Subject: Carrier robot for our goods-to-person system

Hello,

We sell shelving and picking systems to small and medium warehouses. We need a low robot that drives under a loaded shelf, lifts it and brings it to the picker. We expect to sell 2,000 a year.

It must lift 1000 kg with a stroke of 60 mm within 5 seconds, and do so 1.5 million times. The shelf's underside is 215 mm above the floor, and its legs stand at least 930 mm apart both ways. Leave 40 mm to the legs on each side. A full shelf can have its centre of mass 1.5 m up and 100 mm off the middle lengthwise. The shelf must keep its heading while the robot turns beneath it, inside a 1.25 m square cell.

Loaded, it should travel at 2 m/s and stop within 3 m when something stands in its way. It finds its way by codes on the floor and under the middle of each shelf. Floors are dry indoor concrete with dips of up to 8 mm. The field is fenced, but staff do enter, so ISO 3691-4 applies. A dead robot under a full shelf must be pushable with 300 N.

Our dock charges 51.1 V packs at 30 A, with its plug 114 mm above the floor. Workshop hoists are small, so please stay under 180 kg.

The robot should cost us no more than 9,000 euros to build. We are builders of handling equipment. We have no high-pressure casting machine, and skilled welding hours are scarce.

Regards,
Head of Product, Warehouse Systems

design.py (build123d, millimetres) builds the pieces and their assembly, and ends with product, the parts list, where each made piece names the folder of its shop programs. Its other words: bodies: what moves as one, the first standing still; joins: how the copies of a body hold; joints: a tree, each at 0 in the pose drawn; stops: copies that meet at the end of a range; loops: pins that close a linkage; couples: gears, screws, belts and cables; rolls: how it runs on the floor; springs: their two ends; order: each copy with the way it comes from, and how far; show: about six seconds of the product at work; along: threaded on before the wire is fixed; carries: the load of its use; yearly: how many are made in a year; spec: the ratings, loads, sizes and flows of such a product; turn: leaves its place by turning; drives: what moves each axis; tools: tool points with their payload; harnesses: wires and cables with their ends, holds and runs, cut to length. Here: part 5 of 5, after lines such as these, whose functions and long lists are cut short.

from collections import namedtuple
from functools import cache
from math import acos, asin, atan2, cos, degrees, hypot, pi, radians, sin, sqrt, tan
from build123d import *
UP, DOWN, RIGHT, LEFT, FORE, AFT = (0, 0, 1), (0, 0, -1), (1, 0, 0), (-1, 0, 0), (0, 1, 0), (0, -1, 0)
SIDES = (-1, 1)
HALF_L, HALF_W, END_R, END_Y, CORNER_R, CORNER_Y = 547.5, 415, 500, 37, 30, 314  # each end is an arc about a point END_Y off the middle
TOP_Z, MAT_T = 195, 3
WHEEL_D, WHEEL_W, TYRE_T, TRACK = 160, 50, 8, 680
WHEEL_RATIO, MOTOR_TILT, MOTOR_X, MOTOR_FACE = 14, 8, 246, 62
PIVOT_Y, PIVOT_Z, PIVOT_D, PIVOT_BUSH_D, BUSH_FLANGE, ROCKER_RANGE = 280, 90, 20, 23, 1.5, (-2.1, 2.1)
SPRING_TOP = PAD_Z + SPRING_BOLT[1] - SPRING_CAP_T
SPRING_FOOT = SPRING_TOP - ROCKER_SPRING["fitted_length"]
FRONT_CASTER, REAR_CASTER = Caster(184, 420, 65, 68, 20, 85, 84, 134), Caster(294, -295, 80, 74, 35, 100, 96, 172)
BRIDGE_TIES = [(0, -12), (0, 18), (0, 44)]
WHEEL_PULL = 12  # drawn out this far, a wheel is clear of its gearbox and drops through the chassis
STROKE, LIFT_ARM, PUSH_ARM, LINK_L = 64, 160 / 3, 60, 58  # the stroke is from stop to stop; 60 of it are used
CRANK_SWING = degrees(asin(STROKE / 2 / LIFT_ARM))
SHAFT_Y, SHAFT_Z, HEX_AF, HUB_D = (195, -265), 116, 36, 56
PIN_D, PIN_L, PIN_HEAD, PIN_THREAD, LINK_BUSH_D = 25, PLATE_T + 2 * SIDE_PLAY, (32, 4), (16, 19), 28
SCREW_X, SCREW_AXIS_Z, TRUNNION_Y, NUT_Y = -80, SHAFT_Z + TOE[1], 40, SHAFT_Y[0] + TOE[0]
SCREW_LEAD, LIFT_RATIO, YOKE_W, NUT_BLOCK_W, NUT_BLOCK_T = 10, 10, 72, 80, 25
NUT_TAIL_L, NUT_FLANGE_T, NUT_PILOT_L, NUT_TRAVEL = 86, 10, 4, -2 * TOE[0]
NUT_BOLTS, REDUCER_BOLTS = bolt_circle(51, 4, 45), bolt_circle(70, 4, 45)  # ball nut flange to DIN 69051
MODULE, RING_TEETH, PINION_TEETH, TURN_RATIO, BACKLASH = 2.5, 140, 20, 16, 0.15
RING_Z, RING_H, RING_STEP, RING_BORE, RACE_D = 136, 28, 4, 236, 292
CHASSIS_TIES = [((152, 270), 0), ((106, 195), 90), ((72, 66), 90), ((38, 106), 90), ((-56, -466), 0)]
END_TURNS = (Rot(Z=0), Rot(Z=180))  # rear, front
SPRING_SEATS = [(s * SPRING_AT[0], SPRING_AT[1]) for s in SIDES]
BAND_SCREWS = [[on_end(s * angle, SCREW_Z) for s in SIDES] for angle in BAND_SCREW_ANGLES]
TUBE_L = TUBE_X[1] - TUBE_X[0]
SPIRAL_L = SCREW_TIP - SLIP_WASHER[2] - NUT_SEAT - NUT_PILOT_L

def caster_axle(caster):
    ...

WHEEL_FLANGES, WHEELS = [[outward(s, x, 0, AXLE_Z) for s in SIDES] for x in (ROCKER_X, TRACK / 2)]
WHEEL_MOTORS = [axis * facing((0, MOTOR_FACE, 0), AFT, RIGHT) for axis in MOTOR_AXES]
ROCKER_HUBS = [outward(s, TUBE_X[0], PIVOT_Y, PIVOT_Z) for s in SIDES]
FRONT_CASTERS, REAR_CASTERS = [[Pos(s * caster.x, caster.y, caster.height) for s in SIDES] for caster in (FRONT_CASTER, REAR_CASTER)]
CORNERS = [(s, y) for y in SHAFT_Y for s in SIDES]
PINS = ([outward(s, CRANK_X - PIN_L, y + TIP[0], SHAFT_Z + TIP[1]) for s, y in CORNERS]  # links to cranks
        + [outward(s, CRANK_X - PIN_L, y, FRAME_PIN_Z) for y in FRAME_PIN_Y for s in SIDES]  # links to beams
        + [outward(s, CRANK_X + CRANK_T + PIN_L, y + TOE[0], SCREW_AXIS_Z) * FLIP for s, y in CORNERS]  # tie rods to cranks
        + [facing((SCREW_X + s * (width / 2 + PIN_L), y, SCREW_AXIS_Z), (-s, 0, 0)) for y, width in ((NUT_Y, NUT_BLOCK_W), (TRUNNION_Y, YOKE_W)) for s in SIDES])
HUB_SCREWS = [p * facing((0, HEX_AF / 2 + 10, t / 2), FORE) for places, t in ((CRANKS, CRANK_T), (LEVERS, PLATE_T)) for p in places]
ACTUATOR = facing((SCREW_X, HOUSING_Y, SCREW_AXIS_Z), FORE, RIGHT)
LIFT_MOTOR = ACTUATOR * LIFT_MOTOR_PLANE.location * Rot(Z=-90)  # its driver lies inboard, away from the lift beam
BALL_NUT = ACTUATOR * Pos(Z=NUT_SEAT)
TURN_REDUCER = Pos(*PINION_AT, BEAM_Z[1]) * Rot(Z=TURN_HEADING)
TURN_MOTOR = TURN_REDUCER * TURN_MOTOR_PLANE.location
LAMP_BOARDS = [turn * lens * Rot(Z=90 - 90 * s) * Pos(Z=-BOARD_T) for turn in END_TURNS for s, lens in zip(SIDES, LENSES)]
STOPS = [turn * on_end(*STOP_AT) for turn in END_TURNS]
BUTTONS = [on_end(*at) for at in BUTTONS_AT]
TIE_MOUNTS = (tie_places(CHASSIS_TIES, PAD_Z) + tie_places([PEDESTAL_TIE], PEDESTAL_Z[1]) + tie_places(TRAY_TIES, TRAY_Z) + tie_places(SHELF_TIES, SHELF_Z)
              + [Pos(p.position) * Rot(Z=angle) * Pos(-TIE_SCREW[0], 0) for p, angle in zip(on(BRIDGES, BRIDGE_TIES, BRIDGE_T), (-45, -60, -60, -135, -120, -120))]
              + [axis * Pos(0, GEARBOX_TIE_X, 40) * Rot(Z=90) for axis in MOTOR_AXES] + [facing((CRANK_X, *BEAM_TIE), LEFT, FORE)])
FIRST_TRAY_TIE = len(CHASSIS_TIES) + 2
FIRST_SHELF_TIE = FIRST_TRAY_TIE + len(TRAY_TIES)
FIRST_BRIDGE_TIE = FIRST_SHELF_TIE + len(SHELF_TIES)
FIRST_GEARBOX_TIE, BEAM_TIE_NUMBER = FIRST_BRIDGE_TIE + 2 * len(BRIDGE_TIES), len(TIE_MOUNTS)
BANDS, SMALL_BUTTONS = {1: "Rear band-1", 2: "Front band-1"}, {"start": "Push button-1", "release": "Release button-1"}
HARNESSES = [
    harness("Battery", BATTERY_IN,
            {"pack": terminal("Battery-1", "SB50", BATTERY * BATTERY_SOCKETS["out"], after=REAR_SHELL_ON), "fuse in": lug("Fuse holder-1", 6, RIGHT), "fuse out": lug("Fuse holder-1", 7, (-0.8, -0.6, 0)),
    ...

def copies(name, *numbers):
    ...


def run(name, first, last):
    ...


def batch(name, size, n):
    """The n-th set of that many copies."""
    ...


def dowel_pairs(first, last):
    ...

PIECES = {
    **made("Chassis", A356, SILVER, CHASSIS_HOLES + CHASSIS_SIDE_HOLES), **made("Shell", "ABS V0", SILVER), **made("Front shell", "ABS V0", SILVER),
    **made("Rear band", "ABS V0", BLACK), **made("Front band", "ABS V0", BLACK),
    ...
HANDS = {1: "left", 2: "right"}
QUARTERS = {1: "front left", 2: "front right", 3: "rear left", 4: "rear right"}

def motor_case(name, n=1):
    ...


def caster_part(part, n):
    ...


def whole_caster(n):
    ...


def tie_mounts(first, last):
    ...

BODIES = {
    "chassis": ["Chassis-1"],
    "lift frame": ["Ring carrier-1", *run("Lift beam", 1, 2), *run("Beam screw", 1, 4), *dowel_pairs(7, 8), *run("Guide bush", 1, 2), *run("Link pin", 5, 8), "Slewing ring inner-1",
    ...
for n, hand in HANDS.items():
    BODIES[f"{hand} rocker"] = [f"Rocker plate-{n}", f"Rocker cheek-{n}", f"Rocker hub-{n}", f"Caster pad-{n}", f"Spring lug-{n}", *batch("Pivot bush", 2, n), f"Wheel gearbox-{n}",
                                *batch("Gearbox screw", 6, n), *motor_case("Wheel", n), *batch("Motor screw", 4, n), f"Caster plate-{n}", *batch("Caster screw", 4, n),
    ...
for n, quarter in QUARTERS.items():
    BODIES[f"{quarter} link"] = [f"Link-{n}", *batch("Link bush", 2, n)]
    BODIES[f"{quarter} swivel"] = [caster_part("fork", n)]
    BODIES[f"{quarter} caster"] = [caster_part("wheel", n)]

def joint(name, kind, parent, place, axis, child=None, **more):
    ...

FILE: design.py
JOINTS = [
    joint("lift", "slide", "chassis", Pos(Z=RING_Z), UP, "lift frame", range=[0, STROKE]),
    joint("turn", "hinge", "lift frame", Pos(Z=RING_Z + RING_H / 2), UP, "plate"),
    joint("pinion", "hinge", "lift frame", TURN_REDUCER, UP),
    joint("turn rotor", "hinge", "lift frame", TURN_MOTOR, TURN_MOTOR.z_axis.direction),
    *[joint(name, "hinge", "chassis", Pos(0, y, SHAFT_Z), RIGHT, range=[0, 2 * CRANK_SWING]) for name, y in zip(("front shaft", "rear shaft"), SHAFT_Y)],
    joint("actuator", "hinge", "chassis", Pos(SCREW_X, TRUNNION_Y, SCREW_AXIS_Z), RIGHT),
    joint("ball nut", "slide", "actuator", BALL_NUT, FORE, range=[0, NUT_TRAVEL]),
    joint("ball screw", "hinge", "actuator", ACTUATOR, AFT),
    joint("lift rotor", "hinge", "actuator", LIFT_MOTOR, AFT),
]
LOOPS = [{"between": ["ball nut", "front shaft"], "at": [SCREW_X, NUT_Y, SCREW_AXIS_Z], "axis": RIGHT}]
COUPLES = [
    {"follows": "pinion", "drive": "turn", "ratio": -RING_TEETH / PINION_TEETH, "between": ["Pinion-1", "Slewing ring gear-1"]},
    {"follows": "turn rotor", "drive": "pinion", "ratio": TURN_RATIO, "between": ["Turn reducer input-1", "Turn reducer output-1"], "unit": True},
    {"follows": "ball screw", "drive": "ball nut", "ratio": 360 / SCREW_LEAD, "between": ["Ball screw-1", "Ball nut-1"], "unit": True},
    {"follows": "lift rotor", "drive": "ball screw", "ratio": LIFT_RATIO, "between": ["Lift reducer input-1", "Lift reducer output-1"], "unit": True},
]
# The controller lifts 60 mm, from 2 mm off one stop to 2 mm off the other.
END_STOPS = [{"joint": "lift", "at": 0, "between": ["Ball nut-1", "Screw housing-1"]}, {"joint": "lift", "at": STROKE, "between": ["Nut block-1", "Stop washer-1"]}]
SPRINGS = [{"copy": "Spiral cover-1", **{end: [body, list((BALL_NUT * Pos(Z=NUT_PILOT_L + z)).position)] for end, body, z in (("from", "ball nut", 0), ("to", "ball screw", SPIRAL_L))}}]
for n, hand in HANDS.items():
    rocker = f"{hand} rocker"
    JOINTS += [joint(rocker, "hinge", "chassis", ROCKER_HUBS[n - 1] * Pos(Z=TUBE_L / 2), RIGHT, range=list(ROCKER_RANGE), holds_by="load"),
               joint(f"{hand} wheel", "hinge", rocker, WHEELS[n - 1], LEFT),
               joint(f"{hand} rotor", "hinge", rocker, WHEEL_MOTORS[n - 1], WHEEL_MOTORS[n - 1].z_axis.direction),
               joint(f"{hand} tie rod", "hinge", "front shaft", PINS[7 + n] * Pos(Z=PIN_L / 2), RIGHT)]
    LOOPS.append({"between": [f"{hand} tie rod", "rear shaft"], "at": list((PINS[9 + n] * Pos(Z=PIN_L / 2)).position), "axis": RIGHT})
    COUPLES.append({"follows": f"{hand} rotor", "drive": f"{hand} wheel", "ratio": WHEEL_RATIO, "between": [f"Wheel gearbox input-{n}", f"Wheel gearbox output-{n}"], "unit": True})
    END_STOPS += [{"joint": rocker, "at": end, "between": [f"Rocker {arm}-{n}", "Chassis-1"]} for end, arm in zip(ROCKER_RANGE, ("cheek", "plate"))]
    SPRINGS.append({"copy": f"Rocker spring-{n}", "from": [rocker, [*SPRING_SEATS[n - 1], SPRING_FOOT]], "to": ["chassis", [*SPRING_SEATS[n - 1], SPRING_TOP]]})
for n, quarter in QUARTERS.items():
    top, caster = (FRONT_CASTERS + REAR_CASTERS)[n - 1], FRONT_CASTER if n < 3 else REAR_CASTER
    JOINTS += [joint(f"{quarter} link", "hinge", "front shaft" if n < 3 else "rear shaft", PINS[n - 1] * Pos(Z=PIN_L / 2), RIGHT),
               joint(f"{quarter} swivel", "hinge", f"{HANDS[n]} rocker" if n < 3 else "chassis", top * Pos(Z=-10), UP),
               joint(f"{quarter} caster", "hinge", f"{quarter} swivel", top * caster_axle(caster).location, LEFT)]
    LOOPS.append({"between": [f"{quarter} link", "lift frame"], "at": list((PINS[3 + n] * Pos(Z=PIN_L / 2)).position), "axis": RIGHT})

BUSH_HOSTS = [host for host in run("Link", 1, 4) + run("Tie rod", 1, 2) for _ in SIDES] + run("Lever", 1, 2) + run("Trunnion block", 1, 2)
JOINS = [
    *[[f"Link bush-{n}", host, "press"] for n, host in enumerate(BUSH_HOSTS, 1)],
    *[[post, "Chassis-1", "press"] for post in run("Guide post", 1, 2)],
    *[[bush, f"Rocker hub-{n}", "press"] for n in HANDS for bush in batch("Pivot bush", 2, n)],
    *[[pin, "Chassis-1", "press"] for pin in dowel_pairs(1, 6)],  # m6 in H7 is a transition fit, tapped into a blind hole
    *[[pin, f"Lift beam-{n}", "press"] for n in HANDS for pin in dowel_pairs(6 + n, 6 + n)],
    ["Cover tube-1", "Screw housing-1", "press"],
    *[[bush, "Ring carrier-1", "press"] for bush in run("Guide bush", 1, 2)],
    *[[f"Shaft bearing inner-{n}", f"Cross shaft-{(n + 1) // 2}", "press"] for n in QUARTERS],
    *[[f"{a}-{n}", f"{b}-{n}", "weld"] for n in HANDS for a, b in (("Rocker plate", "Rocker hub"), ("Rocker cheek", "Rocker hub"), ("Rocker cheek", "Caster pad"), ("Rocker plate", "Spring lug"))],  # MIG fillets
    *[[f"Tyre-{n}", f"Wheel hub-{n}", "overmould"] for n in HANDS],
    *[[f"{hand} lens-{n}", band, "glue"] for n, band in BANDS.items() for hand in ("Left", "Right")],
    *[[edge, "Chassis-1", "glue"] for edge in run("Safety edge", 1, 2)],
    ["Mat-1", "Plate-1", "glue"], ["Eye glass-1", "Plate-1", "glue"], ["Floor glass-1", "Chassis-1", "glue"],
    *[[f"Edge trim-{n}", f"Cable rail-{n}", "glue"] for n in HANDS],
]


def put(what, way=None, travel=60):
    step = {"put": [what] if isinstance(what, str) else list(what)}
    return step if way is None else {**step, "from": list(way), "travel": travel}


def group(name, *steps):
    return {"group": name, "steps": list(steps)}


def out_of(place, sign=1):
    return place.z_axis.direction * sign


def fit_ties(first, last, way=UP):
    return [put(part, way, 30) for part in tie_mounts(first, last)]


def with_bushes(host):
    return group(host.lower().replace("-", " "), put(host), put([f"Link bush-{n}" for n, h in enumerate(BUSH_HOSTS, 1) if h == host], RIGHT, 20))


def rocker_steps(n):
    out, back, motor, hand = (SIDES[n - 1], 0, 0), (-SIDES[n - 1], 0, 0), out_of(WHEEL_MOTORS[n - 1], -1), HANDS[n]
    tie = FIRST_GEARBOX_TIE + n - 1
    return [
        group(f"{hand} gearmotor", put([f"Wheel gearbox{part}-{n}" for part in ("", " output", " input")]), put([*motor_case("Wheel", n), f"Wheel rotor-{n}"], motor),
              put(batch("Motor screw", 4, n), motor, 160), *fit_ties(tie, tie, out_of(TIE_MOUNTS[tie - 1]))),
        group(f"{hand} bogie", put(f"Rocker hub-{n}"), put(f"Rocker plate-{n}", out), put(f"Rocker cheek-{n}", back), put(f"Caster pad-{n}", DOWN), put(f"Spring lug-{n}", AFT),
              put(f"Pivot bush-{2 * n - 1}", back, 30), put(f"Pivot bush-{2 * n}", out, 30), put(f"@{hand} gearmotor", back, 80),
              put(batch("Gearbox screw", 6, n), out, 100), put(whole_caster(n), DOWN), put(batch("Caster screw", 4, n), UP)),
        put(f"@{hand} bogie", UP, 200), put(f"Rocker pin-{n}", out, 130), put(batch("Rocker pin screw", 2, n), out),
        put(f"Rocker spring-{n}", UP, 100), put(f"Spring cap-{n}", UP), put(f"Spring bolt-{n}", UP, 130)]


def wheel_steps(n):
    out, pull, wheel = (SIDES[n - 1], 0, 0), SIDES[n - 1] * WHEEL_PULL, f"{HANDS[n]} tyred wheel"
    return [group(wheel, put(f"Wheel hub-{n}"), put(f"Tyre-{n}", out)), {"put": [f"@{wheel}"], "path": [[pull, 0, 0], [0, 0, -WHEEL_D]]}, put(batch("Wheel screw", 6, n), out, 110)]


def rear_caster_steps(n):
    tie = FIRST_BRIDGE_TIE + len(BRIDGE_TIES) * (n - 1)
    return [group(f"{HANDS[n]} rear caster", put(f"Caster bridge-{n}"), put(whole_caster(n + 2), DOWN),
                  put(batch("Caster screw", 4, n + 2), UP), *fit_ties(tie, tie + len(BRIDGE_TIES) - 1)),
            put(f"@{HANDS[n]} rear caster", UP, 180), put(batch("Bridge screw", 4, n), UP)]


def band_steps(n):
    way = AFT if n == 1 else FORE
    inward, stop, steps = -Vector(way), out_of(STOPS[n - 1]), []
    for k, hand in ((2 * n - 1, "Left"), (2 * n, "Right")):
        back = out_of(LAMP_BOARDS[k - 1], -1)
        steps += [put(f"{hand} lens-{n}", inward, 250), put(f"Lamp board-{k}", back, 40), put(batch("Lamp screw", 4, k), back, 30)]
    steps += [put([f"Stop button-{n}", f"Stop button cap-{n}"], stop), put(f"Stop button nut-{n}", -stop)]
    for k, (button, place) in enumerate(zip(SMALL_BUTTONS.values(), BUTTONS) if n == 1 else [], 1):
        steps += [put(button, out_of(place)), put(f"Push button nut-{k}", out_of(place, -1))]
    return [group(f"band {n}", put(BANDS[n]), *steps), put(f"@band {n}", way, 300),
            *[put(f"Band screw-{4 * n - 3 + k}", out_of(END_TURNS[n - 1] * place), 30) for k, place in enumerate(BAND_SCREWS[n - 1])], put(run("Band screw", 4 * n - 1, 4 * n), UP)]


def both_sides(name, left, right, travel=60):
    return [put(name.format(left), LEFT, travel), put(name.format(right), RIGHT, travel)]


# For service the plate stays on: with the lift up a ratchet reaches a shell's four screws, the shell is raised, its band is unscrewed and unplugged, and the band and then the shell slide off the end.
# With plate, front covers, lidar and the two front screws off, the battery slides forward and over the rim. If it is dead, a hand charger at the port runs lift and wheels.
# A wheel is changed with plate and shells off and the robot on 160 mm stands: six screws, 12 mm outward, and down through the chassis.
# The battery's SB50 is the isolator: it is plugged last, under the front shell, and pulled first before any work on the studs.
# The lift linkage is built on a jig that holds its six feet in one plane, and is lowered with it onto the diamond pins; the round dowels are driven before the screws are tightened.
ORDER = [
    put("Chassis-1"), put(run("Guide post", 1, 2), UP), put(run("Post screw", 1, 2), DOWN), put(["Floor glass-1", *run("Shoulder screw", 1, 2)], UP),
    put("Safety edge-1", AFT), put("Safety edge-2", FORE),
    *fit_ties(1, len(CHASSIS_TIES)), *rear_caster_steps(1), *rear_caster_steps(2), *rocker_steps(1), *rocker_steps(2),
    put(run("Splash guard", 1, 4), UP, 130), put(run("Guard screw", 1, 8), UP, 130), *fit_ties(FIRST_TRAY_TIE - 1, FIRST_TRAY_TIE - 1),
    put(run("Short standoff", 7, 10) + run("Tray standoff", 1, 3), UP), put("Control board-1", UP, 120), put(run("Board screw", 7, 10), UP, 120),
    group("limit switches", put("Switch bracket-1"), put(run("Proximity switch", 1, 2), RIGHT), put(run("Switch nut", 1, 2), LEFT), put(run("Switch nut", 3, 4), RIGHT)),
    put("@limit switches", UP, 150), put(run("Bracket screw", 3, 4), UP),
    group("housing", put("Screw housing-1"), put("Cover tube-1", FORE)),
    group("lift actuator", put(["Ball screw-1", "Ball nut-1", "Grease nipple-1"]), put("Nut block-1", FORE, 140), put(run("Nut screw", 1, 4), AFT), put("@housing", AFT, 200),
          put("Support washer-1", AFT, 80), put(["Thrust bearing inner-1", "Thrust bearing outer-1"], AFT, 80), put("Lock nut-1", AFT), put("Bearing spacer-1", AFT),
          put(["Lift reducer-1", "Lift reducer output-1", "Lift reducer input-1"], AFT),
          *[{"put": [f"Reducer screw-{n}"], "path": [[0, 90, 0], [x, 0, -y]]} for n, (x, y) in enumerate(REDUCER_BOLTS, 1)],
          put([*motor_case("Lift"), "Lift rotor-1", "Lift driver-1"], AFT), put(batch("Motor screw", 4, 3), AFT, 160),
          put("Spiral cover-1", FORE, 110), put("Slip washer-1", FORE), put("Stop washer-1", FORE), put("Stop screw-1", FORE)),
    *[with_bushes(host) for host in dict.fromkeys(BUSH_HOSTS)],
    *[group(f"crank {n}", put(f"Bell crank-{n}"), put(f"@link {n}", (-s, 0, 0), 30), put(f"Link pin-{n}", (-s, 0, 0), 40)) for n, (s, _) in enumerate(CORNERS, 1)],

    group("lift linkage", put("@lift actuator"), *both_sides("@lever {}", 1, 2), *both_sides("Link pin-{}", 13, 14), *both_sides("@trunnion block {}", 1, 2),
          *both_sides("Link pin-{}", 15, 16), put("Cross shaft-1", RIGHT, 220), put(run("Hub set screw", 5, 6), out_of(HUB_SCREWS[0]), 30),
          *both_sides("@crank {}", 1, 2, 100), *both_sides("@tie rod {}", 1, 2),
          *both_sides("Link pin-{}", 9, 10), put("@crank 3", AFT, 130), put("@crank 4", AFT, 130), *both_sides("Link pin-{}", 11, 12), put("Cross shaft-2", RIGHT, 420),
          put(run("Hub set screw", 1, 4), out_of(HUB_SCREWS[0]), 30),
          *[put([f"Shaft bearing inner-{n}", f"Shaft bearing outer-{n}"], (s, 0, 0), 30) for n, (s, _) in enumerate(CORNERS, 1)],
          put(copies("Bearing block", 1, 3), LEFT, 30), put(copies("Bearing block", 2, 4), RIGHT, 30)),
    put(run("Diamond pin", 1, 6), UP), put("@lift linkage", UP, 200), put(run("Block screw", 1, 8) + run("Trunnion screw", 1, 4), UP, 140), put(run("Dowel", 1, 6), UP, 140),
    group("control tray", put("Control tray-1"), *fit_ties(FIRST_SHELF_TIE, FIRST_BRIDGE_TIE - 1), put("Computer-1", UP), put(run("Unit screw", 9, 10), UP), put(run("Antenna", 1, 2), FORE)),
    put("@control tray", UP), put(run("Tray screw", 5, 7), UP),
    group("cameras", put("Camera bracket-1"), put(run("Code camera", 1, 2), LEFT), put(run("Camera screw", 1, 4), RIGHT),
          put("Ring light-1", DOWN), put(run("Ring light screw", 1, 2), DOWN), put("Ring light-2", UP), put(run("Ring light screw", 3, 4), UP)),
    put("@cameras", UP, 150), put(run("Bracket screw", 1, 2), UP, 130),
    group("turn gearmotor", put(["Turn reducer-1", "Turn reducer output-1", "Turn reducer input-1"]), put([*motor_case("Turn"), "Turn rotor-1"], out_of(TURN_MOTOR, -1)),
          put(run("Turn drive screw", 5, 8), out_of(TURN_MOTOR, -1), 140)),
    *[group(f"beam {n}", put(f"Lift beam-{n}"), put(f"Diamond pin-{6 + n}", UP)) for n in HANDS],
    group("lift frame", put("Ring carrier-1"), put(run("Guide bush", 1, 2), DOWN), *[put(f"@beam {n}", DOWN, 100) for n in HANDS], put(run("Dowel", 7, 8), UP), put(run("Beam screw", 1, 4), UP),
          *fit_ties(BEAM_TIE_NUMBER, BEAM_TIE_NUMBER, LEFT), put("Proximity switch-3", UP), put("Switch nut-5", UP), put("@turn gearmotor", DOWN, 120),
          put(run("Turn drive screw", 1, 4), UP)),
    put("@lift frame", UP, 150), put(copies("Link pin", 5, 7), RIGHT, 36), put(copies("Link pin", 6, 8), LEFT, 36),
    put(["Slewing ring inner-1", "Slewing ring gear-1"], UP), put(run("Ring screw", 1, 8), UP), put("Pinion-1", UP), put("End washer-1", UP), put("End screw-1", UP),
    group("power tray", put("Power tray-1"), put(["Converter-1", "Charge diode-1", *run("Contactor", 1, 2)], UP), put(run("Unit screw", 1, 8), UP, 70),
          put(run("Short standoff", 1, 6) + run("Long standoff", 1, 4), UP), put(["Power board-1", "Safety controller-1"], UP), put(run("Board screw", 1, 6) + run("Board screw", 11, 14), UP),
          *fit_ties(FIRST_TRAY_TIE, FIRST_SHELF_TIE - 1), put(run("Busbar", 1, 2), UP), put("Terminal nut-4", UP)),
    put("@power tray", UP, 150), put(run("Tray screw", 1, 4), UP, 130),
    put([*run("Wheel drive", 1, 2), "Speaker-1", "Fuse holder-1", "Brake chopper-1", *run("Cable rail", 1, 2)], UP, 150), put([*run("Edge trim", 1, 2), "Main fuse-1"], UP),
    put(run("Lug screw", 1, 4) + run("Ear screw", 1, 6) + run("Rail screw", 1, 4), UP, 130),
    group("charge inlet", put("Port bracket-1"), put(["Charge port-1", *run("Charge contact", 1, 2), *run("Pilot contact", 1, 2)], AFT), put(run("Port insert screw", 1, 4), AFT), put(run("Port screw", 1, 2), FORE)),
    put("@charge inlet", UP, 150), put(run("Bracket screw", 5, 6), UP, 130), {"put": ["Battery-1"], "path": [[0, 14, 0], [0, 14, 150]]}, put(run("Battery screw", 1, 2), UP, 140),
    put("Lidar-1", UP, 150), put(run("Lug screw", 5, 6), UP, 130),
    put(copies("Terminal nut", 1, 2, 3, 5, 6, 7, 8), UP, 20), *wheel_steps(1), *wheel_steps(2), put(run("Band standoff", 1, 2) + run("Shell standoff", 1, 8), UP, 130),
    *band_steps(1), *band_steps(2), put("Shell-1", UP, 180), put(run("Shell screw", 1, 4), UP), put("Front shell-1", UP, 180), put(run("Shell screw", 5, 8), UP),
    group("top plate", put("Plate-1"), put(["Home target screw-1", "Eye glass-1"], DOWN), put("Mat-1", UP)),
    put("@top plate", UP), put(run("Plate screw", 1, 12), UP), put("Centre disc-1", UP), put(run("Disc screw", 1, 6), UP),
]
PAYLOAD = 1000
product = {
    "name": "Shelf-lifting warehouse robot",
    "yearly": 2000,
    "pieces": PIECES, "bodies": BODIES, "joins": JOINS, "joints": JOINTS, "loops": LOOPS, "couples": COUPLES, "stops": END_STOPS, "springs": SPRINGS,
    "drives": [
        # 3.18 Nm x 14 x 0.95 up to 3000 rpm (1.8 m/s), and 1000 W above that; the gearbox limits the peak. It runs 2.3 m/s empty and 2 m/s loaded.
        # Loaded, it starts at 0.5 m/s2 and brakes at 0.9, by the drives or by the spring brakes alone, which a friction of 0.4 bears:
        # with 0.2 s of delay it stands in 2.6 m, inside the lidar's field.
        *[{"joint": f"{hand} wheel", "by": [f"Wheel stator-{n}", f"Wheel rotor-{n}"], "rated": 42, "peak": 75, "speed": 1650, "brake": True} for n, hand in HANDS.items()],
        # 2.39 Nm x 10 x 0.95 on a 10 mm lead at 0.9 gives 13.5 kN at the plate at least; with 9.2 kN on it the ball screw lasts 2.2 million rated lifts (L10)
        {"joint": "lift", "by": ["Lift stator-1", "Lift rotor-1"], "rated": 13000, "peak": 18500, "speed": 15, "brake": True},
        # 1.27 Nm x 16 x 7 x 0.9; the reducer limits the peak
        {"joint": "turn", "by": ["Turn stator-1", "Turn rotor-1"], "rated": 128, "peak": 280, "speed": 160, "brake": True}],
    "tools": [{"on": "Plate-1", "at": [0, 0, TOP_Z], "payload_kg": PAYLOAD}],
    "carries": [{"on": ["Mat-1"], "newtons": 9.81 * PAYLOAD}],
    "rolls": {"along": FORE, "wheels": [*[[f"{hand} wheel", f"Tyre-{n}"] for n, hand in HANDS.items()],
                                        *[[f"{quarter} caster", caster_part("wheel", n)] for n, quarter in QUARTERS.items()]]},
    "order": ORDER,
    "harnesses": HARNESSES,
    "show": [{"light": True, "seconds": 0.3}, {"move": {"roll": 500}, "seconds": 1.3}, {"move": {"lift": STROKE}, "seconds": 1.4}, {"move": {"turn": 180}, "seconds": 1.6},
             {"move": {"roll": 0}, "seconds": 1.3}, {"move": {"lift": 0}, "seconds": 1.2}],
    "spec": {"size": [2 * HALF_W, 2 * HALF_L, TOP_Z], "grams": 142000, "volts": 51.1},
}
